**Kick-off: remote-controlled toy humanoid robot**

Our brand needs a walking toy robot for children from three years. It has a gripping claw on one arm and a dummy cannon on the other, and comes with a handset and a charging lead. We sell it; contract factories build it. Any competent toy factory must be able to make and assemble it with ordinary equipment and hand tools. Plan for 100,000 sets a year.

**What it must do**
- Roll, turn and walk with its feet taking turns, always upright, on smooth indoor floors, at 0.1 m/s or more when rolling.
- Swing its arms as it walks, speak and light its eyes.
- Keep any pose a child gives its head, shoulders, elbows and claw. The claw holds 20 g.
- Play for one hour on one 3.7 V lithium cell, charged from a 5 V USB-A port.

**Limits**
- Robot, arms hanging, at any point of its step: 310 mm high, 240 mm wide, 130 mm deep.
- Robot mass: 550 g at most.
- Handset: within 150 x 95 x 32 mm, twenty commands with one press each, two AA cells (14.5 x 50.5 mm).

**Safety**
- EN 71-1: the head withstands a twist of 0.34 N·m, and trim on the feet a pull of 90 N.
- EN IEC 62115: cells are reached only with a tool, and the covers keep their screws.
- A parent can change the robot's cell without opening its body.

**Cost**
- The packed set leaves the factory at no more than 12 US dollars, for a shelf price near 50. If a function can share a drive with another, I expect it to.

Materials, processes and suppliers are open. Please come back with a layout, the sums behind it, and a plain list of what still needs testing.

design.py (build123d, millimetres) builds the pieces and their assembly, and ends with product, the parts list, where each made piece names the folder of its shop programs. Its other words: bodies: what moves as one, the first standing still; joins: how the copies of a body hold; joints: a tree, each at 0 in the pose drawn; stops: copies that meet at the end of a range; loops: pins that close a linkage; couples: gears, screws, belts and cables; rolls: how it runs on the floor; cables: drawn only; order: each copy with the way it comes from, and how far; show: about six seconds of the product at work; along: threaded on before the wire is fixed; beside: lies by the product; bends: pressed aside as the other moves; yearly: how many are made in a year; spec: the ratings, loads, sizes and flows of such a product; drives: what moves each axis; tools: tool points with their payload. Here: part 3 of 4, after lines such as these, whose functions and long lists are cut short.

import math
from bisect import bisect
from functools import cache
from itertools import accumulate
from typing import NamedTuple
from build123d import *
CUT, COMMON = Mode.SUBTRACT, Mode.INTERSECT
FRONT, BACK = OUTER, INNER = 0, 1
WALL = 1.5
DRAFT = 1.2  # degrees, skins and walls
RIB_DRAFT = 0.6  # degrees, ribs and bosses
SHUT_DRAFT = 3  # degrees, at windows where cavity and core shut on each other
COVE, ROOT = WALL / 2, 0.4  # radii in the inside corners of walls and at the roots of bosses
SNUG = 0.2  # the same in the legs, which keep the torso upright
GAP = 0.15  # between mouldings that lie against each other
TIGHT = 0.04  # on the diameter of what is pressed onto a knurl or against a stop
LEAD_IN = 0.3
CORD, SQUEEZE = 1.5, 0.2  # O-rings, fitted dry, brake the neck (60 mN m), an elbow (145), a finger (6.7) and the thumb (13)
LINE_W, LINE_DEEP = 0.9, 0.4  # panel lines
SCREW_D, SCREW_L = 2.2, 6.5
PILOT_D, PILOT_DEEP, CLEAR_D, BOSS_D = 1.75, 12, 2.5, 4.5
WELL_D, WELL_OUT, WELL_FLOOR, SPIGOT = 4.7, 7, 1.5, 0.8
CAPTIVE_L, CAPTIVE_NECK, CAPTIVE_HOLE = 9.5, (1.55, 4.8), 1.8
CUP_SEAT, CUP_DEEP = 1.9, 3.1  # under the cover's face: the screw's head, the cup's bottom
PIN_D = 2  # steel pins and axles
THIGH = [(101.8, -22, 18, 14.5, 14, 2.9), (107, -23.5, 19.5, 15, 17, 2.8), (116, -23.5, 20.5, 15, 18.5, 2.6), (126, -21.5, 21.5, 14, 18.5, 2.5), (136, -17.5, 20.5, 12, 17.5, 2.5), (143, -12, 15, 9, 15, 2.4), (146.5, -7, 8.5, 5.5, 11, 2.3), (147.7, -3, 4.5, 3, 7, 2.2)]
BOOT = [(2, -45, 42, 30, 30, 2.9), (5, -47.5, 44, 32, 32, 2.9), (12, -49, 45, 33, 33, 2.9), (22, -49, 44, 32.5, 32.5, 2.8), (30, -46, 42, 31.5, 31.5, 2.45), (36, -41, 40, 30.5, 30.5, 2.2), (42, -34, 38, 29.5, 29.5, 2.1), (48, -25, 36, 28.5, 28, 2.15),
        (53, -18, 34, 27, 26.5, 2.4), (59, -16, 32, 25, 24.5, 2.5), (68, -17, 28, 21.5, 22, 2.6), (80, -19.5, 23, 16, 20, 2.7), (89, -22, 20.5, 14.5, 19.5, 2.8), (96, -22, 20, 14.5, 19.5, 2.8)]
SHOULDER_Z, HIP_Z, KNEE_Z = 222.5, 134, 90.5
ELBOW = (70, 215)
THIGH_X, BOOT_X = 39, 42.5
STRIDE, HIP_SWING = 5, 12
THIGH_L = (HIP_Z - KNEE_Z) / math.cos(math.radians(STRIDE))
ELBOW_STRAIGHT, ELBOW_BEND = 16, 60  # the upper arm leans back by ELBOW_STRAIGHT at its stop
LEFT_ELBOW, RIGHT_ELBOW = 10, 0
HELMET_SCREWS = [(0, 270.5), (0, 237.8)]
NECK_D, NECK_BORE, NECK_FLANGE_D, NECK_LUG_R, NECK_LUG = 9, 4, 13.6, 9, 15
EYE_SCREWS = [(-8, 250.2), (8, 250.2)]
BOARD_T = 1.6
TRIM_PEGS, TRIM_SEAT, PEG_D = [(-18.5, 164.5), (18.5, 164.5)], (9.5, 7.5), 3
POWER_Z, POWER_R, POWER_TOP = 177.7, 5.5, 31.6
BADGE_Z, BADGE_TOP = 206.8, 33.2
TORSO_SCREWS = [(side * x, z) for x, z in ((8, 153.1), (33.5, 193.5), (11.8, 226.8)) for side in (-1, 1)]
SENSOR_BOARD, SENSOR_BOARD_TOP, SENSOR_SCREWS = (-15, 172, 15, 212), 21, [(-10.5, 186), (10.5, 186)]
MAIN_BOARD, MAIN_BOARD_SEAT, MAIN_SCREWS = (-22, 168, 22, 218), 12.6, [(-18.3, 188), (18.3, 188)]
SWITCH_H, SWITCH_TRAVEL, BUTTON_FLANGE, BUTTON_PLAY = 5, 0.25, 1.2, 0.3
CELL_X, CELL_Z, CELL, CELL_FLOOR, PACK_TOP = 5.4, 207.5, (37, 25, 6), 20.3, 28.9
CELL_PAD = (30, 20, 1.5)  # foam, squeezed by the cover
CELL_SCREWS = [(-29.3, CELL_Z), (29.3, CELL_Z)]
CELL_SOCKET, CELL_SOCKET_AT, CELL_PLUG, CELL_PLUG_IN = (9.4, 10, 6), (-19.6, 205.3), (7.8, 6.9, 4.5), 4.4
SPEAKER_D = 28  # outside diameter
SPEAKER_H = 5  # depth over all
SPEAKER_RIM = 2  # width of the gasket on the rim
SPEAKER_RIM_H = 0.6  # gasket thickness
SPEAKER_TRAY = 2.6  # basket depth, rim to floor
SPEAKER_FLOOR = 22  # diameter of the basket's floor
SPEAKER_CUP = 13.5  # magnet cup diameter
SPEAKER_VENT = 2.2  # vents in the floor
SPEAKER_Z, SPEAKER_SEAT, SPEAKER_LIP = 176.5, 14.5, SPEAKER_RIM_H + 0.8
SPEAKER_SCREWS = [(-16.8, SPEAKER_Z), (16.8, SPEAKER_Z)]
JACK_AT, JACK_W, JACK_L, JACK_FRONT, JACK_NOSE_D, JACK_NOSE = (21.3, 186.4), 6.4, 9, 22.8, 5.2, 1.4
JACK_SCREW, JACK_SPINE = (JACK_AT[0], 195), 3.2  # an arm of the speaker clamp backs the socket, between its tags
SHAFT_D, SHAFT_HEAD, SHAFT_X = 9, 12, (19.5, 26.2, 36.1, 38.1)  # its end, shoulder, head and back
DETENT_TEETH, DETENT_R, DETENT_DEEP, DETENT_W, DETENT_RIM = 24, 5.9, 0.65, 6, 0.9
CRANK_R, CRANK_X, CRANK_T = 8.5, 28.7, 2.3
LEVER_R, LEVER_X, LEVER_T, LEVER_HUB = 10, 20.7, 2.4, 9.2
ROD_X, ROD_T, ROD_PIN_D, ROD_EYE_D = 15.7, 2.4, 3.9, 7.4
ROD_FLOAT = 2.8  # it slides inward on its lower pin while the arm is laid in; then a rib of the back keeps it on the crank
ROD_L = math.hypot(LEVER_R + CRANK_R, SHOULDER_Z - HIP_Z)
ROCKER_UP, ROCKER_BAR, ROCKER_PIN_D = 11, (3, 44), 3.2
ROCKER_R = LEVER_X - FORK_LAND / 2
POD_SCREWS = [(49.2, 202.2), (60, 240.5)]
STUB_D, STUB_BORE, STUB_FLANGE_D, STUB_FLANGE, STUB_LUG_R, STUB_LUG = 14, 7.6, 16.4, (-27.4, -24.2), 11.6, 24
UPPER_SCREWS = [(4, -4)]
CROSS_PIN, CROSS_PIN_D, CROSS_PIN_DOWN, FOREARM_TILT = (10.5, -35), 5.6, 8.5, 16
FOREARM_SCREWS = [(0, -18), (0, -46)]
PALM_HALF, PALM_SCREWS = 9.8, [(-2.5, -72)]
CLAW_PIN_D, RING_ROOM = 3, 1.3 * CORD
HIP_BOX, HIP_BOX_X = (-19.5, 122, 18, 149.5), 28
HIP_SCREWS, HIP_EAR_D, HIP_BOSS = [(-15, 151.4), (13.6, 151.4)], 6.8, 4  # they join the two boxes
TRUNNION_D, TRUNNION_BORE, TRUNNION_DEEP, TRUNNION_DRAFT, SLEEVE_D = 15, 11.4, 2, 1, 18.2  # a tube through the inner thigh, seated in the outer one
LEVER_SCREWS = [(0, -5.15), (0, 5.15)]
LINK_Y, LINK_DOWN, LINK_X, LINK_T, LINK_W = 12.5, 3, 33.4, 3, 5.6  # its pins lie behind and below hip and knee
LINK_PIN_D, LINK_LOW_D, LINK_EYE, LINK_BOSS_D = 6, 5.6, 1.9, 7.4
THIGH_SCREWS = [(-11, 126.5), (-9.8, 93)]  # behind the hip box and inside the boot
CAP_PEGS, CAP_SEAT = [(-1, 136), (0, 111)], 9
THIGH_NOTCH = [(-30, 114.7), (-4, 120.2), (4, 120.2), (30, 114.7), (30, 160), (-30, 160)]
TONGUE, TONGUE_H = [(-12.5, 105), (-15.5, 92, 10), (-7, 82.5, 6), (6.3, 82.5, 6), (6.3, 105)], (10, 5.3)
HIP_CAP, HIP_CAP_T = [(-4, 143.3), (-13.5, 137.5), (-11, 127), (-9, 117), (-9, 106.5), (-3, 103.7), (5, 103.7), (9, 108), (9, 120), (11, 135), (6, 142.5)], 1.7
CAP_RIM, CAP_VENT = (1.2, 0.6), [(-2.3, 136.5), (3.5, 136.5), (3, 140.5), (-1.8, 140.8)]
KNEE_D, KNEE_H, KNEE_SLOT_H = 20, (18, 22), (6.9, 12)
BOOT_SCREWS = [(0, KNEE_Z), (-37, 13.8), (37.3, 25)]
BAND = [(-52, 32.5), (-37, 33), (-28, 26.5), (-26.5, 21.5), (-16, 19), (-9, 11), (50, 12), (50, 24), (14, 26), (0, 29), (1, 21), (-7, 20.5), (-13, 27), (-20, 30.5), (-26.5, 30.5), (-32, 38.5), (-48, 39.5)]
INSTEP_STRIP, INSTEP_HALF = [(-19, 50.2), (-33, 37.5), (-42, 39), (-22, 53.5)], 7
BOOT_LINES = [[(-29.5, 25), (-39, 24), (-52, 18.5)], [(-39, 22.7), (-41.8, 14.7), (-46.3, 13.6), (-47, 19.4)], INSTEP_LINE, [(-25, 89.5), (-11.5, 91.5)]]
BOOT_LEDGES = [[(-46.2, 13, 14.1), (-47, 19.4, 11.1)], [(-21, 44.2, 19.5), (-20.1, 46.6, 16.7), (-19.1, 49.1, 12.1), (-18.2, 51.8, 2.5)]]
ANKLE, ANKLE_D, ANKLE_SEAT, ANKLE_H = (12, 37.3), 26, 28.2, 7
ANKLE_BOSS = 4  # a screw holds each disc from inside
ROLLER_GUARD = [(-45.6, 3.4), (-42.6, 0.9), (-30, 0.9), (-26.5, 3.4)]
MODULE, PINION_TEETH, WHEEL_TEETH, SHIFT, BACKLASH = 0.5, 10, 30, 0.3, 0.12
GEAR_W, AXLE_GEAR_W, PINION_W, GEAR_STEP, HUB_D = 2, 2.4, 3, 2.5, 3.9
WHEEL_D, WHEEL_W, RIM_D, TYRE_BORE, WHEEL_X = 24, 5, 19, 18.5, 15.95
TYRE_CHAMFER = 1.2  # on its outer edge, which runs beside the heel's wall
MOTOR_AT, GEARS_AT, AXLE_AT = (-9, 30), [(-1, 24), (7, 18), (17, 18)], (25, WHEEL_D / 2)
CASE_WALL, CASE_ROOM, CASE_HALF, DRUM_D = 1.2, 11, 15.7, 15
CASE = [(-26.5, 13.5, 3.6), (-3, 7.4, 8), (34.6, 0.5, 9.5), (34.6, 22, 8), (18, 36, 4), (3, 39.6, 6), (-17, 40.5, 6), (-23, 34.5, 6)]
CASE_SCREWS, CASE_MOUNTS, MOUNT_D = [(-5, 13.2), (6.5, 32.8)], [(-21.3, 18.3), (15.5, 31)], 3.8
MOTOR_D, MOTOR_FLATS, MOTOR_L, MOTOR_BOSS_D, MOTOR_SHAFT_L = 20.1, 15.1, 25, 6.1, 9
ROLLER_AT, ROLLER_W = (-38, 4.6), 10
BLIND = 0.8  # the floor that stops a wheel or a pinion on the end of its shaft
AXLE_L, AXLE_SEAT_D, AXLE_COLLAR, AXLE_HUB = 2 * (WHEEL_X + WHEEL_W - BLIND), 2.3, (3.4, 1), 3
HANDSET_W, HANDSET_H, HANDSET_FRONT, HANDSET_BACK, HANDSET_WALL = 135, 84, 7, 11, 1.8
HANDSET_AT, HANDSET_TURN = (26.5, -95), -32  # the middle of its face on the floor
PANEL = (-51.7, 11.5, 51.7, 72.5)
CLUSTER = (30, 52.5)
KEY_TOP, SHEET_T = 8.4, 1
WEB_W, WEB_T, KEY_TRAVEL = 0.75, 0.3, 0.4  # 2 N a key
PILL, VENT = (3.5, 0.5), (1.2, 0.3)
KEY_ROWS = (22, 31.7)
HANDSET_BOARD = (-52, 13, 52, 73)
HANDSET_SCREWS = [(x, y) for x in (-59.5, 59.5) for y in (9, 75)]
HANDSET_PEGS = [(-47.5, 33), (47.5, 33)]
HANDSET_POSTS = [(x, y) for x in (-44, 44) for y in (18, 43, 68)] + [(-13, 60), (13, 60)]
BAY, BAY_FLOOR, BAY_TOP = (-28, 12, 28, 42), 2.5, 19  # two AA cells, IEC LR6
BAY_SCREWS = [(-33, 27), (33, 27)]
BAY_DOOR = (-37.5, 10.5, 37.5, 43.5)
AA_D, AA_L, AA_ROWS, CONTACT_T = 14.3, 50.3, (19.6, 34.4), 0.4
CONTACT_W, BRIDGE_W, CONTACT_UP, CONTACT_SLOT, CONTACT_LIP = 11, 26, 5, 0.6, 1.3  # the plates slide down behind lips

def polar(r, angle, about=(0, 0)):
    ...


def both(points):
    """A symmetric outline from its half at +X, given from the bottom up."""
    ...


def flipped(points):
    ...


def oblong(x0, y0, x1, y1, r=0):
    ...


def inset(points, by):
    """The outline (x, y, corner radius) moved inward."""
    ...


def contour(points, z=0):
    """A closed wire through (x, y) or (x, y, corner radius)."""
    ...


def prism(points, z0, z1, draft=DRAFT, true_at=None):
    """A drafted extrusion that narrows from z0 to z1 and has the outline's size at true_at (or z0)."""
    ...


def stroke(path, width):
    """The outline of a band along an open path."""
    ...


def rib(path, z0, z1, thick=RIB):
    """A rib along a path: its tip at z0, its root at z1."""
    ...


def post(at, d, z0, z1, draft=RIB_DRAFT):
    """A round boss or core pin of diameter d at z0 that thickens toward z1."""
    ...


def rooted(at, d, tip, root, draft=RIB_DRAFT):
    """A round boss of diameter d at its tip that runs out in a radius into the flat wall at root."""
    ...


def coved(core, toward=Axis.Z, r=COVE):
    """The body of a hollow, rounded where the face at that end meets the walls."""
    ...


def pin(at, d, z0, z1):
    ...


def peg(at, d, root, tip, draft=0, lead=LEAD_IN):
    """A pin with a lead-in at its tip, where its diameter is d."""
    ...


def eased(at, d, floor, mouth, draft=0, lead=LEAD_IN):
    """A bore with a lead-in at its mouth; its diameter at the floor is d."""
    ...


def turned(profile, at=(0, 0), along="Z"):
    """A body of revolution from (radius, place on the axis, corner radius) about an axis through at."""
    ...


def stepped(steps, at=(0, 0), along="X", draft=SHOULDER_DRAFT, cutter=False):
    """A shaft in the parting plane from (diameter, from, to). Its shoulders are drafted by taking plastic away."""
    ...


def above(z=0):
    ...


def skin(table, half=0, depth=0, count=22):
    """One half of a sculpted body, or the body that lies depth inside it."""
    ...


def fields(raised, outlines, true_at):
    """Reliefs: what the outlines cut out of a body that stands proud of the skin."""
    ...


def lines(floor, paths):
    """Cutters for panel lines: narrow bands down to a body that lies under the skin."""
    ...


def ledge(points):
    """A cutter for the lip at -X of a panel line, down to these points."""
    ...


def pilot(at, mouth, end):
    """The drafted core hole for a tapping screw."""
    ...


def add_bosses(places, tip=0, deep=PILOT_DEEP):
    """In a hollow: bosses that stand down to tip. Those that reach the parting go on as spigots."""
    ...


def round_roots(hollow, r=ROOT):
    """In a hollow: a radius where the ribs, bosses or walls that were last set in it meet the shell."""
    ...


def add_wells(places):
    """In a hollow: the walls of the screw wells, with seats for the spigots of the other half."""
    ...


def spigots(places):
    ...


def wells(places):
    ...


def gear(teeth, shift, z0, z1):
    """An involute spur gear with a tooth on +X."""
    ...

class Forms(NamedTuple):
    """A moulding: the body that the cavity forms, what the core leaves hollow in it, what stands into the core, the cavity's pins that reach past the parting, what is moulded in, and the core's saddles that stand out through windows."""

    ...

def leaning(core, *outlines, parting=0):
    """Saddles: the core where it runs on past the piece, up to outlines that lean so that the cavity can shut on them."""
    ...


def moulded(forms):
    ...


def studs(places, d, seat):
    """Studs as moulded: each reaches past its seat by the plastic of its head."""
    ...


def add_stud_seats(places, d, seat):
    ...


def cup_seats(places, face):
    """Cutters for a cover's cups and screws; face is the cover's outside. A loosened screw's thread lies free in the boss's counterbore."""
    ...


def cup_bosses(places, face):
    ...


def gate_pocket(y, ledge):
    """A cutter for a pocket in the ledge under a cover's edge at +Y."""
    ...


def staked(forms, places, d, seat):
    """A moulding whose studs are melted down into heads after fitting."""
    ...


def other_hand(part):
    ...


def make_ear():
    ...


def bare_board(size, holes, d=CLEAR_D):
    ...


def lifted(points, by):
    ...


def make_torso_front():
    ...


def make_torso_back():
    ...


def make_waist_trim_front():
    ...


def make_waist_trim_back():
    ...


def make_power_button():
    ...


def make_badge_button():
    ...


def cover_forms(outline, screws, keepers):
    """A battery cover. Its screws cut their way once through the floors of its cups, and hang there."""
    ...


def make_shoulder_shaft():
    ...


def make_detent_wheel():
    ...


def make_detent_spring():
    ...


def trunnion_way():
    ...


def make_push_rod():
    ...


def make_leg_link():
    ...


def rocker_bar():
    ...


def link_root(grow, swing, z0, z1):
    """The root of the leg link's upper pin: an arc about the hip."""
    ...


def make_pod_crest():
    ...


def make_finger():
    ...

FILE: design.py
# ---------------------------------------------------------------- legs


@cache
def thigh_forms(half):
    hip, knee, face, high = (0, HIP_Z), (0, HIP_Z - THIGH_L), THIGH_X - HIP_BOX_X - SNUG, TONGUE_H[half]
    end, knee_pad = THIGH_X - LEVER_X, THIGH_X - BOOT_X + KNEE_SLOT_H[INNER] - SNUG
    trunnion_core = post(hip, TRUNNION_BORE, end - 6.4, -TRUNNION_DEEP - 1, TRUNNION_DRAFT)
    with BuildPart() as outside:
        add(skin(THIGH, half))
        add(prism(TONGUE, 0, high))
        if half == INNER:
            add(coved(prism(THIGH_NOTCH, 30, face, true_at=face), -Axis.Z), mode=CUT)
            add([peg(hip, TRUNNION_D, face - 1, end, TRUNNION_DRAFT, 0.5), pin(knee, 10.4, high - 1, knee_pad)])
            fillet(outside.faces().filter_by(Plane.XY).filter_by_position(Axis.Z, face - GAP, face + GAP)[0].inner_wires().edges(), ROOT)
            add([pilot(at, end + 0.1, end - 5) for at in lifted(LEVER_SCREWS, HIP_Z)] + wells(THIGH_SCREWS), mode=CUT)
        add(above(), mode=COMMON)
    with BuildPart() as hollow:
        room = skin(THIGH, half, WALL)
        add(coved(room - prism(inset(THIGH_NOTCH, -WALL), 30, face - WALL, true_at=face) if half == INNER else room))
        add(coved(prism(inset(TONGUE, WALL)[1:-1] + [(TONGUE[-1][0] - WALL, 106), (TONGUE[0][0] + WALL, 106)], -1, high - WALL, true_at=0)))
        if half == INNER:
            add([rib([polar(7, turn, hip), polar(21, turn, hip)], 0, 20, 1.3) for turn in (90, 165, 270)], mode=CUT)
            round_roots(hollow)
            add(rooted(hip, TRUNNION_D, 0, face - WALL, TRUNNION_DRAFT), mode=CUT)
            add([trunnion_core, prism(lifted(trunnion_way(), HIP_Z), end - 7, end + 1, RIB_DRAFT, end)])
            add(link_root(0.6, HIP_SWING + 0.1, face - 3, face + 1))
            add(prism(oblong(LINK_Y - 4.7, 100, LINK_Y + 3.8, 105), -1, THIGH_X - LINK_X + 0.4, RIB_DRAFT))  # the link
            add(post(knee, WELL_OUT + 0.4, 10, 1))
            add_wells(THIGH_SCREWS)
        else:
            wire_way = prism(stroke([hip, polar(12, -60, hip)], 4.5), -1, 20, RIB_DRAFT)
            add(post(hip, SLEEVE_D, 0, 20) - post(hip, TRUNNION_D - 0.45, 21, -1), mode=CUT)
            round_roots(hollow)
            add(wire_way & room)
            add(rib([(LINK_Y, HIP_Z - LINK_DOWN - 7.5), (LINK_Y, HIP_Z - LINK_DOWN + 7.5)], 0, 20), mode=CUT)
            add(prism(oblong(LINK_Y, 100, LINK_Y + 3.4, 105), -1, 2.4, RIB_DRAFT))  # the wires
            add(pin(knee, BOSS_D + 0.4, 1, 12))
            add_bosses(THIGH_SCREWS, deep=high - WALL)
            add_stud_seats(CAP_PEGS, PEG_D, CAP_SEAT)
    lugs = spigots(THIGH_SCREWS) if half == OUTER else [peg(hip, TRUNNION_D - 0.2, 0, -TRUNNION_DEEP, TRUNNION_DRAFT, 0.5) - trunnion_core]
    return Forms(outside.part, hollow.part, lugs, saddles=leaning(hollow.part, oblong(LINK_Y - 5.5, THIGH[0][0] - 0.3, LINK_Y + 5.5, 107)))


@cache
def make_left_thigh_outer():
    return moulded(thigh_forms(OUTER))


@cache
def make_right_thigh_inner():
    return moulded(thigh_forms(INNER))


def make_right_thigh_outer():
    return other_hand(make_left_thigh_outer())


def make_left_thigh_inner():
    return other_hand(make_right_thigh_inner())


@cache
def hip_cap_forms():
    with BuildPart() as outside:
        add(skin(THIGH, OUTER, -HIP_CAP_T) & prism(inset(HIP_CAP, CAP_RIM[0]), 3, 30, true_at=14))
        add(prism(CAP_VENT, 2, 30, -DRAFT, 14), mode=CUT)
        add(skin(THIGH, OUTER, CAP_RIM[1] - HIP_CAP_T) & prism(HIP_CAP, 3, 30, true_at=14))
        add(lines(skin(THIGH, OUTER, LINE_DEEP - HIP_CAP_T), [[(-9.5, 136), (-6.5, 126), (-5.5, 108)], [(7.5, 135), (5.5, 122), (5.5, 108)]]), mode=CUT)
    with BuildPart() as hollow:
        add(skin(THIGH, OUTER, -0.1))
        add(studs(CAP_PEGS, PEG_D, CAP_SEAT), mode=CUT)
    return Forms(outside.part, hollow.part, saddles=leaning(hollow.part, inset(HIP_CAP, -1.2)))


@cache
def make_left_hip_cap():
    return staked(hip_cap_forms(), CAP_PEGS, PEG_D, CAP_SEAT)


def make_right_hip_cap():
    return other_hand(make_left_hip_cap())


@cache
def boot_forms(half):
    knee, face, r, slot = (0, KNEE_Z), KNEE_H[half], KNEE_D / 2, KNEE_SLOT_H[half]
    link, seat = (LINK_Y, KNEE_Z - LINK_DOWN), BOOT_X - LINK_X + GAP
    link_core, shoulder = post(link, 2.4, 9, -seat - 4), LINK_T + 2 * GAP - seat
    floor, wheel_top = skin(BOOT, half, LINE_DEEP, 30), WHEEL_X + WHEEL_W + 0.8
    windows = [prism(oblong(-16.5, 93, 15.5, 104), -1, slot, SHUT_DRAFT, slot), prism(oblong(AXLE_AT[0] - 10.4, -2, AXLE_AT[0] + 10.2, 4.8), -1, wheel_top, SHUT_DRAFT, wheel_top)]
    if half == INNER:
        windows.append(prism(oblong(0, 93, LINK_Y + 4.8, 103), -1, seat + 0.3, SHUT_DRAFT, seat + 0.3))  # link and wires
    with BuildPart() as outside:
        add(skin(BOOT, half, 0, 30))
        add(fields(skin(BOOT, half, -0.5, 30), [BAND], 25))
        add(skin(BOOT, half, -0.35, 30) & prism(INSTEP_STRIP, -2, INSTEP_HALF, RIB_DRAFT))
        add(lines(floor, BOOT_LINES), mode=CUT)
        add([ledge(points) - floor for points in BOOT_LEDGES], mode=CUT)
        add(turned([(0, 0), (r + 0.2, 0), (r, face - 1.8), (r - 2.2, face), (5.6, face), (5.4, face - 0.5), (0, face - 0.5)], knee))
        add([Pos(*knee) * Rot(0, 0, 36 * k) * prism(oblong(r - 0.9, -1, r + 0.3, 1), face + 1, face - 3, RIB_DRAFT) for k in range(10)], mode=CUT)
        add([prism(ROLLER_GUARD, 0, ROLLER_W / 2 + 1.8, SHUT_DRAFT), post(ANKLE, ANKLE_D - 1, ANKLE_SEAT, 15, DRAFT)])
        add(post(ANKLE, ANKLE_D + 0.3, ANKLE_SEAT, 40), mode=CUT)
        if half == INNER:
            add(wells(BOOT_SCREWS), mode=CUT)
        add(above(), mode=COMMON)
    with BuildPart() as hollow:
        add(skin(BOOT, half, WALL, 30))
        add(post(ANKLE, ANKLE_D + 3.3, ANKLE_SEAT - WALL, 40), mode=CUT)
        add(post(ANKLE, WELL_OUT + 0.4, ANKLE_SEAT - ANKLE_BOSS, 40), mode=CUT)
        add([post(ANKLE, BOSS_D + GAP, ANKLE_SEAT + 0.1, 20, 1), post(knee, KNEE_D - 4.6, face - 2, -1)])
        add(windows)
        add(post(ROLLER_AT, 2 * ROLLER_AT[1] + 1, ROLLER_W / 2 + 0.3, -1))
        add(post(ROLLER_AT, 4.1, ROLLER_W / 2 + 0.3, 40), mode=CUT)
        add(eased(ROLLER_AT, PIN_D + 0.1, 10.2, ROLLER_W / 2 + 0.3, lead=0.4))
        add([peg(at, MOUNT_D - 0.12, 40, CASE_HALF - 4, RIB_DRAFT, 0.6) + rib([(at[0] - 3.2, at[1]), (at[0] + 3.2, at[1])], CASE_HALF + 0.05, 40) for at in CASE_MOUNTS], mode=CUT)
        add(post(MOTOR_AT, 3, CASE_ROOM + 2 * CASE_WALL - CASE_HALF + MOTOR_L + 1.6, 40), mode=CUT)
        if half == INNER:
            add([post(knee, 10, slot, 40), post(link, LINK_LOW_D + 3, seat, 40)], mode=CUT)
            add(eased(link, LINK_LOW_D + 0.1, seat + 4, seat))
            add_wells(BOOT_SCREWS)
        else:
            add([post(knee, 7, slot - 0.1, 40), post(link, LINK_BOSS_D, 0, 40)], mode=CUT)
            add(link_core)
            add_bosses(BOOT_SCREWS)
    link_pin = post(link, LINK_BOSS_D, 0, shoulder, -RIB_DRAFT) + peg(link, LINK_LOW_D - 0.1, shoulder, -seat - 2.6, RIB_DRAFT, 0.4) - link_core
    return Forms(outside.part, hollow.part, [*spigots(BOOT_SCREWS), link_pin] if half == OUTER else (), saddles=windows)


@cache
def make_left_boot_outer():
    return moulded(boot_forms(OUTER))


@cache
def make_right_boot_inner():
    return moulded(boot_forms(INNER))


def make_right_boot_outer():
    return other_hand(make_left_boot_outer())


def make_left_boot_inner():
    return other_hand(make_right_boot_inner())


def ankle_disc_forms():
    r, core = ANKLE_D / 2, pilot((0, 0), -ANKLE_BOSS, ANKLE_H)
    with BuildPart() as outside:
        add(turned([(0, 0), (r, 0), (r - 0.1, 3), (r - 3.2, ANKLE_H - 0.3, 1), (8.2, ANKLE_H), (7.8, ANKLE_H - 1), (0, ANKLE_H - 0.6)]))
        add([Rot(0, 0, 30 * k) * prism(oblong(r - 1.9, -1.3, r + 2, 1.3), ANKLE_H + 1, 3.2, RIB_DRAFT) for k in range(12)], mode=CUT)
    with BuildPart() as hollow:
        add(turned([(0, -1), (r - 1.5, -1), (r - 1.6, 1.8), (r - 3.2, 2), (r - 4.4, ANKLE_H - 2.8), (0, ANKLE_H - 2.6)]))
        add(post((0, 0), BOSS_D, 0, ANKLE_H) - core, mode=CUT)
    return Forms(outside.part, hollow.part, [peg((0, 0), BOSS_D, 0, 0.3 - ANKLE_BOSS) - core])


def make_ankle_disc():
    return moulded(ankle_disc_forms())


# ---------------------------------------------------------------- foot drive

GEAR_FACES = [CASE_ROOM - 0.5 - GEAR_STEP * k for k in range(3)] + [AXLE_GEAR_W + 0.5]  # of the four wheels, from the case's parting
CASE_TOP = 2 * CASE_HALF - CASE_WALL
MOTOR_FACE = CASE_ROOM + CASE_WALL
AXLE_GEAR_X = GEAR_FACES[3] + CASE_WALL - CASE_HALF
AXLE_SEAT = (AXLE_GEAR_X - AXLE_GEAR_W, AXLE_GEAR_X + AXLE_HUB)
AXLE_KNURLS = [(0.5 - AXLE_L / 2, -WHEEL_X - 0.5), (AXLE_SEAT[0] + 0.6, AXLE_SEAT[1] - 0.6), (WHEEL_X + 0.5, AXLE_L / 2 - 0.5)]
PINION_FACE, PINION_L = MOTOR_FACE - 1.8, MOTOR_SHAFT_L - 1.8 + BLIND


def motor_can(z0, z1, grow=0, at=(0, 0)):
    flats = prism(oblong(at[0] - 15, at[1] - (MOTOR_FLATS + grow) / 2, at[0] + 15, at[1] + (MOTOR_FLATS + grow) / 2), z0, z1, 0)
    return pin(at, MOTOR_D + grow, z0, z1) & flats


@cache
def gear_case_forms():
    (x, y), grip = MOTOR_AT, MOTOR_FACE + 2.5
    cradle = oblong(x - MOTOR_D / 2, y - MOTOR_FLATS / 2, x + MOTOR_D / 2, y + MOTOR_FLATS / 2, 4.6)
    with BuildPart() as outside:
        add(prism(CASE, 0, MOTOR_FACE, RIB_DRAFT))
        add(prism(inset(cradle, -1.4), MOTOR_FACE - 1, MOTOR_FACE + 9, RIB_DRAFT))
        fillet(outside.faces().filter_by(Plane.XY).sort_by(Axis.Z)[1].inner_wires().edges(), ROOT)
        add([rooted(AXLE_AT, DRUM_D + 2 * CASE_WALL, CASE_TOP, MOTOR_FACE), *(rooted(at, MOUNT_D + 2.2, CASE_TOP, MOTOR_FACE) for at in CASE_MOUNTS)])
        add([motor_can(MOTOR_FACE, grip, -TIGHT, MOTOR_AT), prism(inset(cradle, -0.1), MOTOR_FACE + 10, grip, RIB_DRAFT, grip)], mode=CUT)
        add([post(at, MOUNT_D - 0.3, MOTOR_FACE, CASE_TOP + 1) for at in CASE_MOUNTS], mode=CUT)
    with BuildPart() as hollow:
        add(coved(prism(inset(CASE, CASE_WALL), -1, CASE_ROOM, RIB_DRAFT, 0), r=CASE_WALL / 2))
        add(coved(post(AXLE_AT, DRUM_D, CASE_TOP - CASE_WALL, CASE_ROOM - 1), r=CASE_WALL / 2))
        add([rooted(at, BOSS_D, 0, CASE_ROOM) for at in CASE_SCREWS], mode=CUT)
        add([post(at, HUB_D - 0.1, face + 0.15, CASE_ROOM + 1) for at, face in zip(GEARS_AT, GEAR_FACES)] + [pin(AXLE_AT, 5, CASE_TOP - 3, CASE_TOP)], mode=CUT)
        add([pilot(at, -SPIGOT - 0.1, CASE_ROOM - 0.5) for at in CASE_SCREWS])
        add([eased(at, PIN_D, CASE_ROOM + 0.4, face + 0.15, RIB_DRAFT) for at, face in zip(GEARS_AT, GEAR_FACES)])
        add([eased(AXLE_AT, PIN_D + 0.2, 40, CASE_TOP - 3, lead=0.6), pin(MOTOR_AT, MOTOR_BOSS_D + 0.1, 5, MOTOR_FACE + 1)])
    return Forms(outside.part, hollow.part)


def make_gear_case():
    return moulded(gear_case_forms())


def gear_lid_forms():
    """Z runs into the case."""
    ends = [face - GEAR_W - PINION_W - 0.15 for face in GEAR_FACES[:3]] + [GEAR_FACES[3] - AXLE_GEAR_W - 0.15]
    with BuildPart() as outside:
        add(prism(CASE, -CASE_WALL, 0, 0))
        add(prism(inset(CASE, CASE_WALL + 0.1), 0, 0.6, 0) - prism(inset(CASE, CASE_WALL + 1.1), 0, 1, 0) - pin(AXLE_AT, 22, 0, 1) - [pin(at, BOSS_D + 1, 0, 1) for at in CASE_SCREWS] - [pin(at, MOUNT_D + 1, 0, 1) for at in CASE_MOUNTS])
        add([post(at, HUB_D, end, 0) for at, end in zip([*GEARS_AT, AXLE_AT], ends)])
        add([eased(at, PIN_D + 0.1, -0.7, end, lead=0.4) for at, end in zip(GEARS_AT, ends)] + [eased(AXLE_AT, PIN_D + 0.2, -2, ends[3])], mode=CUT)
        add([pin(at, CLEAR_D, -2, 2) for at in CASE_SCREWS] + [pin(at, MOUNT_D + 0.2, -2, 2) for at in CASE_MOUNTS], mode=CUT)
    return Forms(outside.part)


def make_gear_lid():
    return moulded(gear_lid_forms())


def motor_pinion_forms():
    """Z runs away from the motor. It is pressed on until its cap meets the end of the shaft."""
    with BuildPart() as outside:
        add([gear(PINION_TEETH, SHIFT, 0, PINION_W + 0.5), post((0, 0), HUB_D - 0.2, PINION_L, PINION_W)])
    return Forms(outside.part, eased((0, 0), PIN_D - TIGHT, PINION_L - BLIND, 0))


def step_gear_forms():
    with BuildPart() as outside:
        add([gear(WHEEL_TEETH, -SHIFT, -GEAR_W, 0), gear(PINION_TEETH, SHIFT, -GEAR_W - PINION_W, -GEAR_W)])
        add(eased((0, 0), PIN_D + GAP, -1, -GEAR_W - PINION_W), mode=CUT)
    return Forms(outside.part, pins=[eased((0, 0), PIN_D + GAP, -1, 0)])


def axle_gear_forms():
    """It passes freely over the wheel's knurl, and is pressed on its own up to the collar."""
    with BuildPart() as outside:
        add([gear(WHEEL_TEETH, -SHIFT, -AXLE_GEAR_W, 0), pin((0, 0), HUB_D, -AXLE_GEAR_W - AXLE_HUB, -AXLE_GEAR_W)])
        add(eased((0, 0), AXLE_SEAT_D - TIGHT, 1, -AXLE_GEAR_W - AXLE_HUB), mode=CUT)
    return Forms(outside.part)


def make_motor_pinion():
    return moulded(motor_pinion_forms())


def make_step_gear():
    return moulded(step_gear_forms())


def make_axle_gear():
    return moulded(axle_gear_forms())


def axle_profile():
    r, seat, end, (start, stop), collar = PIN_D / 2, AXLE_SEAT_D / 2, AXLE_L / 2, AXLE_SEAT, AXLE_COLLAR
    return [(0, -end), (r - LEAD_IN, -end), (r, LEAD_IN - end), (r, start), (seat, start + LEAD_IN), (seat, stop), (collar[0] / 2, stop), (collar[0] / 2, stop + collar[1]), (seat, stop + collar[1]),
            (r, stop + collar[1] + LEAD_IN), (r, end - LEAD_IN), (r - LEAD_IN, end), (0, end)]


def make_axle():
    """Its three knurls are not drawn."""
    with BuildPart() as axle:
        add(turned(axle_profile()))
    return axle.part


def wheel_forms():
    r = RIM_D / 2
    with BuildPart() as outside:
        add(turned([(0, 0), (r + 0.9, 0), (r + 0.9, 0.8), (r, 0.8), (r, WHEEL_W - 0.5), (r - 0.5, WHEEL_W), (0, WHEEL_W)]))
        add(turned([(2.3, 1.4), (r - 1.4, 1.4), (r - 1.3, WHEEL_W + 1), (2.2, WHEEL_W + 1)]), mode=CUT)
    return Forms(outside.part, eased((0, 0), PIN_D - TIGHT, WHEEL_W - BLIND, 0))


def tyre_forms():
    with BuildPart() as outside:
        with BuildSketch(Plane.XY.offset(0.8)):
            Circle(WHEEL_D / 2)
            with PolarLocations(WHEEL_D / 2, 30, 6):
                Rectangle(0.8, 0.8, mode=CUT)
            Circle(TYRE_BORE / 2, mode=CUT)
        extrude(amount=WHEEL_W - 0.8)
        add(peg((0, 0), WHEEL_D + 0.2, 0, WHEEL_W, lead=TYRE_CHAMFER + 0.1), mode=COMMON)
    return Forms(outside.part)

def roller_forms():
    r, half = ROLLER_AT[1], ROLLER_W / 2
    with BuildPart() as outside:
        add(turned([(0, -half), (r - 0.1, -half), (r, 0), (r - 0.1, half), (0, half)]))
        add([turned([(2.1, side * 0.7), (r - 1.3, side * 0.7), (r - 1.2, side * 6), (2, side * 6)]) for side in (-1, 1)] + [eased((0, 0), PIN_D + 0.2, 0, side * half) for side in (-1, 1)], mode=CUT)
    return Forms(outside.part)


def make_wheel():
    return moulded(wheel_forms())


def make_tyre():
    return moulded(tyre_forms())


def make_roller():
    return moulded(roller_forms())


# ---------------------------------------------------------------- handset


def key_outlines():
    """The twenty keys: two clusters of five, two between them, a row of three and a row of five."""
    shift = lambda points, x, y: [(p[0] + x, p[1] + y, 0.8) for p in points]
    plain = [(-7.2, -3.3), (7.2, -3.3), (7.2, 3.3), (-7.2, 3.3)]
    up = [(-5.7, 6.8), (5.7, 6.8), (11.5, 12), (11.5, 14.4), (-11.5, 14.4), (-11.5, 12)]
    side = [(7.5, -4.8), (13.3, -10), (17.3, -8), (17.3, 8), (13.3, 10), (7.5, 4.8)]
    cluster = [[(-5.4, -4.7), (5.4, -4.7), (5.4, 4.7), (-5.4, 4.7)], up, [(x, -y) for x, y in up], side, flipped(side)]
    keys = [shift(key, way * CLUSTER[0], CLUSTER[1]) for way in (-1, 1) for key in cluster]
    keys += [shift(both([(10, 0), (10, 2.6), (6, 8.4)]), 0, 54.6), shift(both([(0, -9), (8.3, -4.6), (8.3, 0)]), 0, 51.2)]
    keys += [shift(key, x, KEY_ROWS[1]) for key, x in ((plain, -26), (both([(6.6, -3.4), (9.8, 0), (6.6, 3.4)]), 0), (plain, 26))]
    return keys + [shift(plain, 17.4 * k, KEY_ROWS[0]) for k in range(-2, 3)]


KEYS = key_outlines()
KEY_CENTRES = [(round(sum(p[0] for p in key) / len(key), 1), round(sum(p[1] for p in key) / len(key), 1)) for key in KEYS]
SHEET_Z = HANDSET_FRONT - HANDSET_WALL - SHEET_T
HANDSET = oblong(-HANDSET_W / 2, 0.3, HANDSET_W / 2, HANDSET_H, 7)


def handset_half(high, depth=0, edge=4):
    with BuildPart() as body:
        add(prism(inset(HANDSET, depth), -bool(depth), high - depth, true_at=0))
        fillet(body.faces().sort_by(Axis.Z)[-1].edges(), edge - depth)
    return body.part


def handset_feet(high):
    return [prism(oblong(side * 36, 0, side * 59, 1.5), 0, high, RIB_DRAFT) for side in (-1, 1)]


@cache
def handset_front_forms():
    foot = [(32.5, 2), (35.5, 6.6), (58.5, 6.6), (62.5, 2)]
    with BuildPart() as outside:
        add(handset_half(HANDSET_FRONT))
        add(handset_feet(3))
        add(prism(oblong(*PANEL, 5), HANDSET_FRONT + 1, HANDSET_FRONT - 0.4, 30, HANDSET_FRONT), mode=CUT)
        add([prism(stroke(path, LINE_W), HANDSET_FRONT - LINE_DEEP, 9, 0) for path in (foot, flipped(foot))], mode=CUT)
        add([pin((side * 54, 74), 2.6, HANDSET_FRONT - 0.3, 9) for side in (-1, 1)], mode=CUT)
    with BuildPart() as hollow:
        add(handset_half(HANDSET_FRONT, HANDSET_WALL))
        add([prism(inset(key, -0.25), 3, HANDSET_FRONT + 1, 0) for key in KEYS])
        add([pin(at, PEG_D, 1.5, HANDSET_FRONT) for at in HANDSET_PEGS], mode=CUT)
        add_bosses(HANDSET_SCREWS, deep=HANDSET_FRONT - HANDSET_WALL)
    return Forms(outside.part, hollow.part, spigots(HANDSET_SCREWS))


def make_handset_front():
    return moulded(handset_front_forms())


AA_Z = BAY_FLOOR + AA_D / 2
TAG_W, TAG_SLOT = 3, 1.2  # the contacts' solder tags pass through the bay's floor
CONTACTS = [(1, AA_ROWS[0], CONTACT_W), (1, AA_ROWS[1], CONTACT_W), (-1, sum(AA_ROWS) / 2, BRIDGE_W)]  # end, row, width


@cache
def handset_back_forms():
    bay, door, board, lip = oblong(*BAY), oblong(*BAY_DOOR, 3), SHEET_Z - BOARD_T, BAY[2] - CONTACT_SLOT - CONTACT_LIP
    slots = [oblong(end * x0, y - wide / 2, end * x1, y + wide / 2) for end, y, w in CONTACTS for x0, x1, wide in ((BAY[2] - CONTACT_SLOT, BAY[2], w + 0.2), (lip - 1, BAY[2] - 0.3, w - 2.4))]
    box = prism(inset(bay, -1.4), BAY_FLOOR - WALL, BAY_TOP, -RIB_DRAFT)
    with BuildPart() as outside:
        add(handset_half(HANDSET_BACK))
        add([*handset_feet(7), prism(inset(door, -1.5), HANDSET_BACK - 1, BAY_TOP, 3, BAY_TOP)])
        fillet(outside.faces().filter_by(Plane.XY).sort_by(Axis.Z)[-2].inner_wires().edges(), HANDSET_WALL / 2)
        add(prism(inset(door, -GAP), BAY_TOP + 1, BAY_TOP - WALL, 0), mode=CUT)
        add(coved(prism(oblong(-lip, BAY[1], lip, BAY[3], 0.9), BAY_TOP, BAY_FLOOR, RIB_DRAFT, BAY_FLOOR), -Axis.Z), mode=CUT)
        add([prism(slot, BAY_TOP, BAY_FLOOR, RIB_DRAFT, BAY_FLOOR) for slot in slots], mode=CUT)
        add([*cup_seats(BAY_SCREWS, BAY_TOP), *wells(HANDSET_SCREWS), gate_pocket(BAY_DOOR[3], BAY_TOP - WALL)], mode=CUT)
    with BuildPart() as hollow:
        add(handset_half(HANDSET_BACK, HANDSET_WALL))
        add(box, mode=CUT)
        fillet(hollow.faces().sort_by(Axis.Z)[-1].inner_wires().edges(), COVE)
        add(coved(prism(inset(door, 0.2), 5, BAY_TOP - 2 * WALL, 3, BAY_TOP - 3)) - prism(oblong(BAY[0] - 1, 0, BAY[2] + 1, 60), 0, 30, 0) - box)
        add(cup_bosses(BAY_SCREWS, BAY_TOP), mode=CUT)
        add_wells(HANDSET_SCREWS)
        add([prism(oblong(end * (BAY[2] - TAG_SLOT), y - TAG_W / 2 - 0.2, end * BAY[2], y + TAG_W / 2 + 0.2), 0, BAY_FLOOR, 0) for end, y, _ in CONTACTS])
        add([rooted(at, 3, 0, HANDSET_BACK - HANDSET_WALL) for at in HANDSET_POSTS], mode=CUT)
    return Forms(outside.part, hollow.part, [pin(at, 3, -board, 0) for at in HANDSET_POSTS])


def make_handset_back():
    return moulded(handset_back_forms())


def handset_door_forms():
    """Three ribs keep the contact plates down in their slots."""
    down = AA_Z + CONTACT_UP + 0.1 - BAY_TOP + WALL
    return cover_forms(oblong(*BAY_DOOR, 3), BAY_SCREWS, [rib([(end * (BAY[2] - 0.7), y - 3), (end * (BAY[2] - 0.7), y + 3)], down, 0, 1.2) for end, y, _ in CONTACTS])


def make_handset_door():
    return moulded(handset_door_forms())


@cache
def key_sheet_forms():
    """Each key hangs in a thin web, and the carbon pill under it bridges a contact on the board. Grooves vent all pockets to the edge."""
    vents = [[(HANDSET_BOARD[0] - 1, y), (HANDSET_BOARD[2] + 1, y)] for y in (KEY_ROWS[0], CLUSTER[1])] + [[(k * CLUSTER[0], KEY_ROWS[0]), (k * CLUSTER[0], CLUSTER[1] + 9)] for k in (-1, 0, 1)]
    with BuildPart() as outside:
        add(prism(oblong(*HANDSET_BOARD, 2), 0, SHEET_T, 0))
        add([prism(key, SHEET_T, KEY_TOP - SHEET_Z, 2) for key in KEYS])
        add([pin(at, PEG_D + 0.1, -1, 2) for at in HANDSET_PEGS], mode=CUT)
    with BuildPart() as hollow:
        add([prism(inset(key, -WEB_W), -1, SHEET_T - WEB_T, 0) for key in KEYS])
        add([prism(stroke(path, VENT[0]), -1, VENT[1], 0) for path in vents])
    return Forms(outside.part, hollow.part, inserts=[pin(at, PILL[0], KEY_TRAVEL, KEY_TRAVEL + PILL[1]) for at in KEY_CENTRES])


def make_key_sheet():
    return moulded(key_sheet_forms())


def make_handset_board():
    return bare_board(HANDSET_BOARD, HANDSET_PEGS, PEG_D + 0.2)


# ---------------------------------------------------------------- bought parts


def screw(profile, top, length=SCREW_L):
    with BuildPart() as piece:
        add(turned([(0, -length), (0.2, -length), (SCREW_D / 2, 1.76 - length), *profile, (0, top)]))
        add([Rot(0, 0, turn) * prism(oblong(-1.1, -0.25, 1.1, 0.25), top - 0.8, top + 1, 0) for turn in (0, 90)], mode=CUT)
    return piece.part


PAN_HEAD = [(2.1, 0), (2.1, 1.06), (1.4, 1.83)]


def make_screw():
    return screw([(SCREW_D / 2, 0), *PAN_HEAD], PAN_HEAD[-1][1])


def make_washer_screw():
    return screw([(SCREW_D / 2, 0), (3, 0), (3, 0.6), (2, 0.6), (2, 1.2), (1.4, 1.9)], 1.9)


def make_captive_screw():
    d, long = CAPTIVE_NECK
    return screw([(SCREW_D / 2, -long), (d / 2, -long), (d / 2, 0), *PAN_HEAD], PAN_HEAD[-1][1], CAPTIVE_L)


def dowel(length, d=PIN_D):
    with BuildPart() as piece:
        Cylinder(d / 2, length, align=(Align.CENTER, Align.CENTER, Align.MIN))
        chamfer(piece.edges().filter_by(GeomType.CIRCLE), d / 10)
    return piece.part


def make_gear_pin():
    return dowel(12)


def make_pivot_pin():
    return dowel(20)


def make_claw_pin():
    return dowel(20, CLAW_PIN_D)  # its knurl is left out


def make_rocker_bar():
    """Its knurl is not drawn."""
    with BuildPart() as bar:
        add(rocker_bar())
    return bar.part


def make_carbon_pill():
    with BuildPart() as pill:
        Cylinder(PILL[0] / 2, PILL[1], align=(Align.CENTER, Align.CENTER, Align.MIN))
    return pill.part


def o_ring(d):
    with BuildPart() as ring:
        Torus((d + CORD) / 2, CORD / 2)
    return ring.part


def make_neck_ring():
    return o_ring(NECK_D)


def make_finger_ring():
    return o_ring(CLAW_PIN_D)


def make_elbow_ring():
    return o_ring(STUB_D)


def make_motor():
    with BuildPart() as motor:
        add(motor_can(5 - MOTOR_L, 0))
        fillet(motor.faces().sort_by(Axis.Z)[-1].edges(), 0.9)
        add([motor_can(-MOTOR_L, 5 - MOTOR_L, -1), pin((0, 0), MOTOR_BOSS_D, -MOTOR_L - 1.5, 1.6)])
        add([prism(oblong(x - 0.2, -1, x + 0.2, 1), -MOTOR_L - 3, -MOTOR_L, 0) for x in (-6.6, 6.6)])
        add(pin((0, 0), PIN_D + 0.04, -2.6, 2), mode=CUT)
    return motor.part


def make_motor_shaft():
    """Its knurl is not drawn."""
    with BuildPart() as shaft:
        add(pin((0, 0), PIN_D, -2.5, MOTOR_SHAFT_L))
        chamfer(shaft.edges().group_by(Axis.Z)[-1], 0.2)
    return shaft.part


def make_cell():
    with BuildPart() as cell:
        Box(*CELL, align=(Align.CENTER, Align.CENTER, Align.MIN))
        fillet(cell.edges().filter_by(Axis.X), 1.5)
    return cell.part


def make_cell_plug():
    """JST PHR-3; it goes into its socket along -Y."""
    with BuildPart() as plug:
        Box(*CELL_PLUG, align=(Align.CENTER, Align.MIN, Align.CENTER))
    return plug.part


def make_cell_socket():
    """Its pins are not drawn."""
    with BuildPart() as socket:
        Box(*CELL_SOCKET)
        with Locations((0, CELL_SOCKET[1] / 2 - CELL_PLUG_IN)):
            Box(CELL_PLUG[0] + 0.1, CELL_PLUG[1], CELL_PLUG[2] + 0.1, align=(Align.CENTER, Align.MIN, Align.CENTER), mode=CUT)
    return socket.part


def make_cell_pad():
    with BuildPart() as pad:
        Box(*CELL_PAD, align=(Align.CENTER, Align.CENTER, Align.MAX))
    return pad.part


def make_speaker_basket():
    a, b, g = SPEAKER_D / 2 - SPEAKER_RIM - 0.8, SPEAKER_FLOOR / 2, -SPEAKER_RIM_H
    with BuildPart() as basket:
        with BuildSketch(Plane.XZ):  # 0.5 mm sheet, pressed to a tray with a flat rim
            with BuildLine():
                Polyline((0, -SPEAKER_TRAY), (b, -SPEAKER_TRAY), (a, g), (SPEAKER_D / 2, g), (SPEAKER_D / 2, g - 0.5), (a + 0.5, g - 0.5), (b + 0.4, -SPEAKER_TRAY - 0.5), (0, -SPEAKER_TRAY - 0.5), close=True)
            make_face()
        revolve(axis=Axis.Z)
        with PolarLocations((SPEAKER_CUP + SPEAKER_FLOOR) / 4, 6):
            Cylinder(SPEAKER_VENT / 2, 100, mode=Mode.SUBTRACT)
        with Locations((0, 0, -SPEAKER_H)):
            Cylinder(SPEAKER_CUP / 2, SPEAKER_H - SPEAKER_TRAY, align=(Align.CENTER, Align.CENTER, Align.MIN))  # the magnet in its cup
        fillet(basket.edges().group_by(Axis.Z)[0], 0.5)
    return basket.part


def make_speaker_cone():
    a, g, c = SPEAKER_D / 2 - SPEAKER_RIM, -SPEAKER_RIM_H, SPEAKER_CUP * 0.36
    roll, low = 0.07 * SPEAKER_D, -SPEAKER_TRAY + 0.6
    with BuildPart() as cone:
        with BuildSketch(Plane.XZ):  # rim, roll, cone and dome: one curve drawn twice, 0.25 mm apart
            with BuildLine():
                for up in (0, 0.25):
                    Line((a - 0.02, g + up), (a - 0.8, g + up))
                    ThreePointArc((a - 0.8, g + up), (a - 0.8 - roll / 2, g + up + 0.1 * roll), (a - 0.8 - roll, g + up))
                    Line((a - 0.8 - roll, g + up), (c, low + up))
                    ThreePointArc((c, low + up), (c / 2, low + up + 0.19 * c), (0, low + up + 0.25 * c))
                Line((a - 0.02, g), (a - 0.02, g + 0.25))
                Line((0, low + 0.25 * c), (0, low + 0.25 * c + 0.25))
            make_face()
        revolve(axis=Axis.Z)
    return cone.part


def make_speaker_gasket():
    with BuildPart() as gasket:
        Cylinder(SPEAKER_D / 2, SPEAKER_RIM_H, align=(Align.CENTER, Align.CENTER, Align.MAX))
        Cylinder(SPEAKER_D / 2 - SPEAKER_RIM, SPEAKER_RIM_H, align=(Align.CENTER, Align.CENTER, Align.MAX), mode=Mode.SUBTRACT)
    return gasket.part


def make_speaker_terminals():
    wide = (SPEAKER_FLOOR - SPEAKER_CUP) / 2 - 0.6
    with BuildPart() as terminals:
        with Locations((0, -(SPEAKER_FLOOR + SPEAKER_CUP) / 4, -SPEAKER_TRAY - 0.5)):
            Box(SPEAKER_CUP * 0.38, wide, 0.6, align=(Align.CENTER, Align.CENTER, Align.MAX))
        with Locations((-SPEAKER_CUP * 0.1, -(SPEAKER_FLOOR + SPEAKER_CUP) / 4, -SPEAKER_TRAY - 1.1), (SPEAKER_CUP * 0.1, -(SPEAKER_FLOOR + SPEAKER_CUP) / 4, -SPEAKER_TRAY - 1.1)):
            Cylinder(min(wide, SPEAKER_CUP * 0.2) * 0.4, 0.2, align=(Align.CENTER, Align.CENTER, Align.MAX))  # solder
    return terminals.part


def make_charging_socket():
    """For a DC barrel plug 3.5 x 1.35."""
    with BuildPart() as socket:
        Box(JACK_W, JACK_W, JACK_L, align=(Align.CENTER, Align.CENTER, Align.MAX))
        Cylinder(JACK_NOSE_D / 2, JACK_NOSE, align=(Align.CENTER, Align.CENTER, Align.MIN))
        add(pin((0, 0), 3.9, -8, JACK_NOSE) - pin((0, 0), 1.3, -9, -1), mode=CUT)
        add([prism(oblong(x - 0.15, -0.8, x + 0.15, 0.8), -JACK_L - 2, -JACK_L, 0) for x in (-2, 2)])
    return socket.part


def make_switch_body():
    with BuildPart() as body:
        Box(6, 6, 3.5, align=(Align.CENTER, Align.CENTER, Align.MIN))
        with GridLocations(7.5, 4.5, 2, 2):
            Box(1.5, 0.7, 0.3, align=(Align.CENTER, Align.CENTER, Align.MIN))
        add(pin((0, 0), 3.6, 2.5 - SWITCH_TRAVEL, 4), mode=CUT)
    return body.part


def make_switch_plunger():
    with BuildPart() as plunger:
        add(pin((0, 0), 3.5, 2.5, SWITCH_H))
    return plunger.part


def make_aa_cell():
    with BuildPart() as cell:
        add(turned([(0, 0), (AA_D / 2 - 0.4, 0), (AA_D / 2, 0.5), (AA_D / 2, 48.6), (AA_D / 2 - 0.4, 49.1), (2.55, 49.1), (2.55, AA_L), (0, AA_L)]))
    return cell.part


PIP = 0.8
CELL_SPRING = BAY[2] - BAY[0] - 2 * CONTACT_T - PIP - AA_L  # 8 long when free


def contact(width, springs, pips):
    """A plated AA contact plate: Y is up from the cells' axis, Z toward the cells."""
    with BuildPart() as plate:
        add(prism(both([(TAG_W / 2, -AA_D / 2 - 4), (TAG_W / 2, -AA_D / 2), (width / 2, -AA_D / 2), (width / 2, CONTACT_UP)]), 0, CONTACT_T, 0))
        add([turned([(3.4, 0), (4, 0), (2.6, CONTACT_T + CELL_SPRING), (2, CONTACT_T + CELL_SPRING)], (x, 0)) for x in springs] + [pin((x, 0), 4, 0, CONTACT_T + PIP) for x in pips])
    return plate.part


def make_plus_contact():
    return contact(CONTACT_W, [], [0])


def make_minus_contact():
    return contact(CONTACT_W, [0], [])


def make_bridge_contact():
    apart = (AA_ROWS[1] - AA_ROWS[0]) / 2
    return contact(BRIDGE_W, [apart], [-apart])


USB_L, BARREL_L = 24, 17


def make_usb_plug():
    """Its grip; Z points to the shell."""
    with BuildPart() as grip:
        add(prism(oblong(-8, -4, 8, 4, 2), -11, 0, 0))
        add(Solid.make_loft([contour(oblong(-8, -4, 8, 4, 2), -11), contour(oblong(-3.4, -3.2, 3.4, 3.2, 2), -17)], ruled=True))
        add(stepped([(4.4, -USB_L, -22), (3.4, -22, -21), (5.2, -21, -19), (4, -19, -17)], along="Z", draft=0))
    return grip.part


def make_usb_shell():
    """USB-A, 12 x 4.5."""
    with BuildPart() as shell:
        add(prism(oblong(-6, -2.25, 6, 2.25, 0.5), 0, 12, 0))
        add(prism(oblong(-5.7, 0, 5.7, 1.95), 3, 13, 0), mode=CUT)
    return shell.part


def make_barrel_plug():
    with BuildPart() as grip:
        add(stepped([(5, -BARREL_L, -15), (3.6, -15, -14), (6, -14, -11), (5, -11, -10), (7, -10, 0)], along="Z", draft=0))
    return grip.part


def make_barrel_tip():
    with BuildPart() as tip:
        add(pin((0, 0), 3.5, 0, 10) - pin((0, 0), 1.35, 2, 12))
    return tip.part


# ---------------------------------------------------------------- places

LEFT, RIGHT = 1, -1
SIDES = {"left": LEFT, "right": RIGHT}
TURN = Rot(0, 180, 0)
FACE = Location(Plane.XZ)
REAR = FACE * TURN
SEAT = SPIGOT + WELL_FLOOR  # of a screw's head, from the parting


def toward(way):
    """A piece drawn from the side, with its Z along x times way."""
    return Location(Plane.YZ) * (Rot(0, 0, 0) if way > 0 else TURN)


def swung(angle, z, y=0):
    return Pos(0, y, z) * Rot(angle, 0, 0) * Pos(0, -y, -z)


def spot(place, *point):
    return [round(v, 3) for v in (place * Pos(*point)).position]


def heading(place, *way):
    return [round(v, 4) for v in (place * Pos(*way)).position - place.position]


def crank_angle(hip):
    """Where the push rod sets the shoulder crank."""
    y, z = polar(-LEVER_R, hip, (0, HIP_Z - SHOULDER_Z))
    far = math.hypot(y, z)
    return math.degrees(math.atan2(z, y) + math.acos((far**2 + CRANK_R**2 - ROD_L**2) / (2 * far * CRANK_R)))


def gear_turns():
    """The turn of the motor's pinion and of each wheel after it, with the teeth in mesh."""
    centres, turns = [MOTOR_AT, *GEARS_AT, AXLE_AT], [0]
    for a, b in zip(centres, centres[1:]):
        line = math.degrees(math.atan2(b[1] - a[1], b[0] - a[0]))
        turns.append(line + 180 - 180 / WHEEL_TEETH - (turns[-1] - line) * PINION_TEETH / WHEEL_TEETH)
    return turns


class Side:

    def __init__(self, side, bend):
        self.hip, self.bend = -side * STRIDE, bend
        self.crank = crank_angle(self.hip)
        self.thigh, self.shoulder = swung(self.hip, HIP_Z), swung(self.crank, SHOULDER_Z)
        self.boot = Pos(side * BOOT_X, THIGH_L * math.sin(math.radians(self.hip)), 0)
        self.drive = self.boot * toward(1) * Pos(0, 0, CASE_WALL - CASE_HALF)
        self.link = Pos(side * LINK_X, LINK_Y, HIP_Z - LINK_DOWN) * Rot(self.hip, 0, 0) * Pos(0, 0, -THIGH_L) * toward(side)
        self.low_pin, self.high_pin = polar(-LEVER_R, self.hip, (0, HIP_Z)), polar(CRANK_R, self.crank, (0, SHOULDER_Z))
        lean = math.degrees(math.atan2(self.low_pin[0] - self.high_pin[0], self.high_pin[1] - self.low_pin[1]))
        self.rod = Pos(side * ROD_X, *self.low_pin) * Rot(lean, 0, 0) * toward(side)
        self.pod = self.shoulder * FACE
        self.upper = self.shoulder * Pos(side * ELBOW[0], 0, ELBOW[1]) * Rot(ELBOW_STRAIGHT - bend, 0, 0) * FACE
        self.fore = self.upper * Pos(side * CROSS_PIN[0], CROSS_PIN[1]) * Rot(-FOREARM_TILT, 0, 0) * Pos(0, CROSS_PIN_DOWN)
        self.on_shoulder = lambda x: self.shoulder * Pos(side * x, 0, SHOULDER_Z) * toward(-side)
        self.on_thigh = lambda x, y=0, z=0: self.thigh * Pos(side * x, y, z)


L, R = Side(LEFT, LEFT_ELBOW), Side(RIGHT, RIGHT_ELBOW)
PAIR = ((LEFT, L), (RIGHT, R))
TURNS = gear_turns()
ROCKER_TURN = math.degrees(math.atan(ROCKER_UP * math.tan(math.radians(STRIDE)) / ROCKER_R))
ROCKER_PLACE = Pos(0, 0, HIP_Z + ROCKER_UP) * Rot(0, 0, ROCKER_TURN) * FACE
FLOOR_PLACE = Pos(*HANDSET_AT) * Rot(0, 0, HANDSET_TURN)
HANDSET_PLACE = FLOOR_PLACE * FACE * Pos(0, 0, -HANDSET_FRONT)
BAY_PLACE = HANDSET_PLACE * TURN
SPEAKER_PLACE = REAR * Pos(0, SPEAKER_Z, SPEAKER_SEAT)
CELL_SOCKET_PLACE = REAR * Pos(*CELL_SOCKET_AT, CELL_FLOOR + CELL_SOCKET[2] / 2)
CELL_PLUG_PLACE = CELL_SOCKET_PLACE * Pos(0, CELL_SOCKET[1] / 2 - CELL_PLUG_IN)
USB_PLACE = FLOOR_PLACE * Pos(-60.5, -20, 4) * Rot(0, 0, -75) * FACE
BARREL_PLACE = FLOOR_PLACE * Pos(-58, -32, 3.5) * Rot(0, 0, -70) * FACE


def in_bay(x, y):
    """A frame on the cells' axis in the handset's bay whose Z points to the bay's middle."""
    return BAY_PLACE * Location(Plane((x, y, AA_Z), x_dir=(0, -x, 0), z_dir=(-x, 0, 0)))


def from_behind(frame, places, seat=-SEAT):
    return [frame * Pos(*at[:2], seat) * TURN for at in places]


SCREWS = {
    "helmet": from_behind(FACE, HELMET_SCREWS),
    "eye board": from_behind(FACE, EYE_SCREWS, -BOARD_T),
    "torso": from_behind(FACE, TORSO_SCREWS),
    "sensor board": from_behind(FACE, SENSOR_SCREWS, SENSOR_BOARD_TOP - BOARD_T),
    "main board": from_behind(FACE, MAIN_SCREWS, MAIN_BOARD_SEAT - BOARD_T),
    "speaker": from_behind(REAR, [*SPEAKER_SCREWS, JACK_SCREW], SPEAKER_SEAT - SPEAKER_LIP - WALL),
    "hip boxes": from_behind(toward(LEFT), HIP_SCREWS),
    "palm": from_behind(R.fore, PALM_SCREWS),
    "handset": from_behind(HANDSET_PLACE, HANDSET_SCREWS),
}
CAPTIVE_SCREWS = {"cell cover": [REAR * Pos(*at, PACK_TOP - CUP_SEAT) for at in CELL_SCREWS], "door": [BAY_PLACE * Pos(*at, BAY_TOP - CUP_SEAT) for at in BAY_SCREWS]}
WASHER_SCREWS = {}
for word, (side, limb) in zip(SIDES, PAIR):
    SCREWS |= {
        f"{word} pod": from_behind(limb.pod, [(side * x, z) for x, z in POD_SCREWS]),
        f"{word} upper arm": from_behind(limb.upper, [(side * x, z) for x, z in UPPER_SCREWS]),
        f"{word} forearm": from_behind(limb.fore, FOREARM_SCREWS),
        f"{word} thigh": [limb.on_thigh(THIGH_X - SEAT, *at) * toward(-side) for at in THIGH_SCREWS],
        f"{word} boot": [limb.boot * Pos(-side * SEAT, *at) * toward(-side) for at in BOOT_SCREWS],
        f"{word} gear case": from_behind(limb.drive, CASE_SCREWS, -CASE_WALL),
        f"{word} lever": [limb.on_thigh(LEVER_X - LEVER_T, y, HIP_Z + z) * toward(-side) for y, z in LEVER_SCREWS],
    }
    WASHER_SCREWS |= {
        f"{word} lever pin": [Pos(side * (ROD_X - ROD_FLOAT - 0.2), *limb.low_pin) * toward(-side)],
        f"{word} detent": [limb.on_shoulder(SHAFT_X[1] - DETENT_W - DETENT_RIM)],
        **{f"{word} {half} disc": [limb.boot * Pos(way * (ANKLE_SEAT - ANKLE_BOSS), *ANKLE) * toward(-way)] for half, way in (("outer", side), ("inner", -side))},
    }


def screws(*uses):
    """The names of the screws for these uses."""
    named = [(use, f"{piece}-{k}") for piece, table in (("Screw", SCREWS), ("Washer screw", WASHER_SCREWS), ("Captive screw", CAPTIVE_SCREWS)) for k, use in enumerate((use for use in table for _ in table[use]), 1)]
    return [name for use, name in named if use in uses]


def copies(piece, first, count=1):
    return [f"{piece}-{first + k}" for k in range(count)]


if __name__ == "__main__":
    ear, crest, shaft, wheel_d, leaf, rod, link = make_ear(), make_pod_crest(), make_shoulder_shaft(), make_detent_wheel(), make_detent_spring(), make_push_rod(), make_leg_link()
    case, lid, motor, motor_shaft, pinion, step, axle_gear = make_gear_case(), make_gear_lid(), make_motor(), make_motor_shaft(), make_motor_pinion(), make_step_gear(), make_axle_gear()
    axle, wheel, tyre, roller, disc, finger, gear_pin, pivot_pin = make_axle(), make_wheel(), make_tyre(), make_roller(), make_ankle_disc(), make_finger(), make_gear_pin(), make_pivot_pin()
    elbow_ring, switch, plunger, aa_cell, pan_screw, washer_screw = make_elbow_ring(), make_switch_body(), make_switch_plunger(), make_aa_cell(), make_screw(), make_washer_screw()
    claw_pin, finger_ring, pill, captive_screw = make_claw_pin(), make_finger_ring(), make_carbon_pill(), make_captive_screw()
    wheels = [limb.boot * Pos(way * WHEEL_X, *AXLE_AT) * toward(way) for limb in (L, R) for way in (-1, 1)]
    assembly = Compound(children=[
        FACE * make_torso_front(),  # Torso front-1
        REAR * make_torso_back(),  # Torso back-1
        FACE * make_waist_trim_front(),  # Waist trim front-1
        REAR * make_waist_trim_back(),  # Waist trim back-1
        FACE * Pos(0, POWER_Z, SENSOR_BOARD_TOP + SWITCH_H) * make_power_button(),  # Power button-1
        FACE * Pos(0, BADGE_Z, SENSOR_BOARD_TOP + SWITCH_H) * make_badge_button(),  # Badge button-1
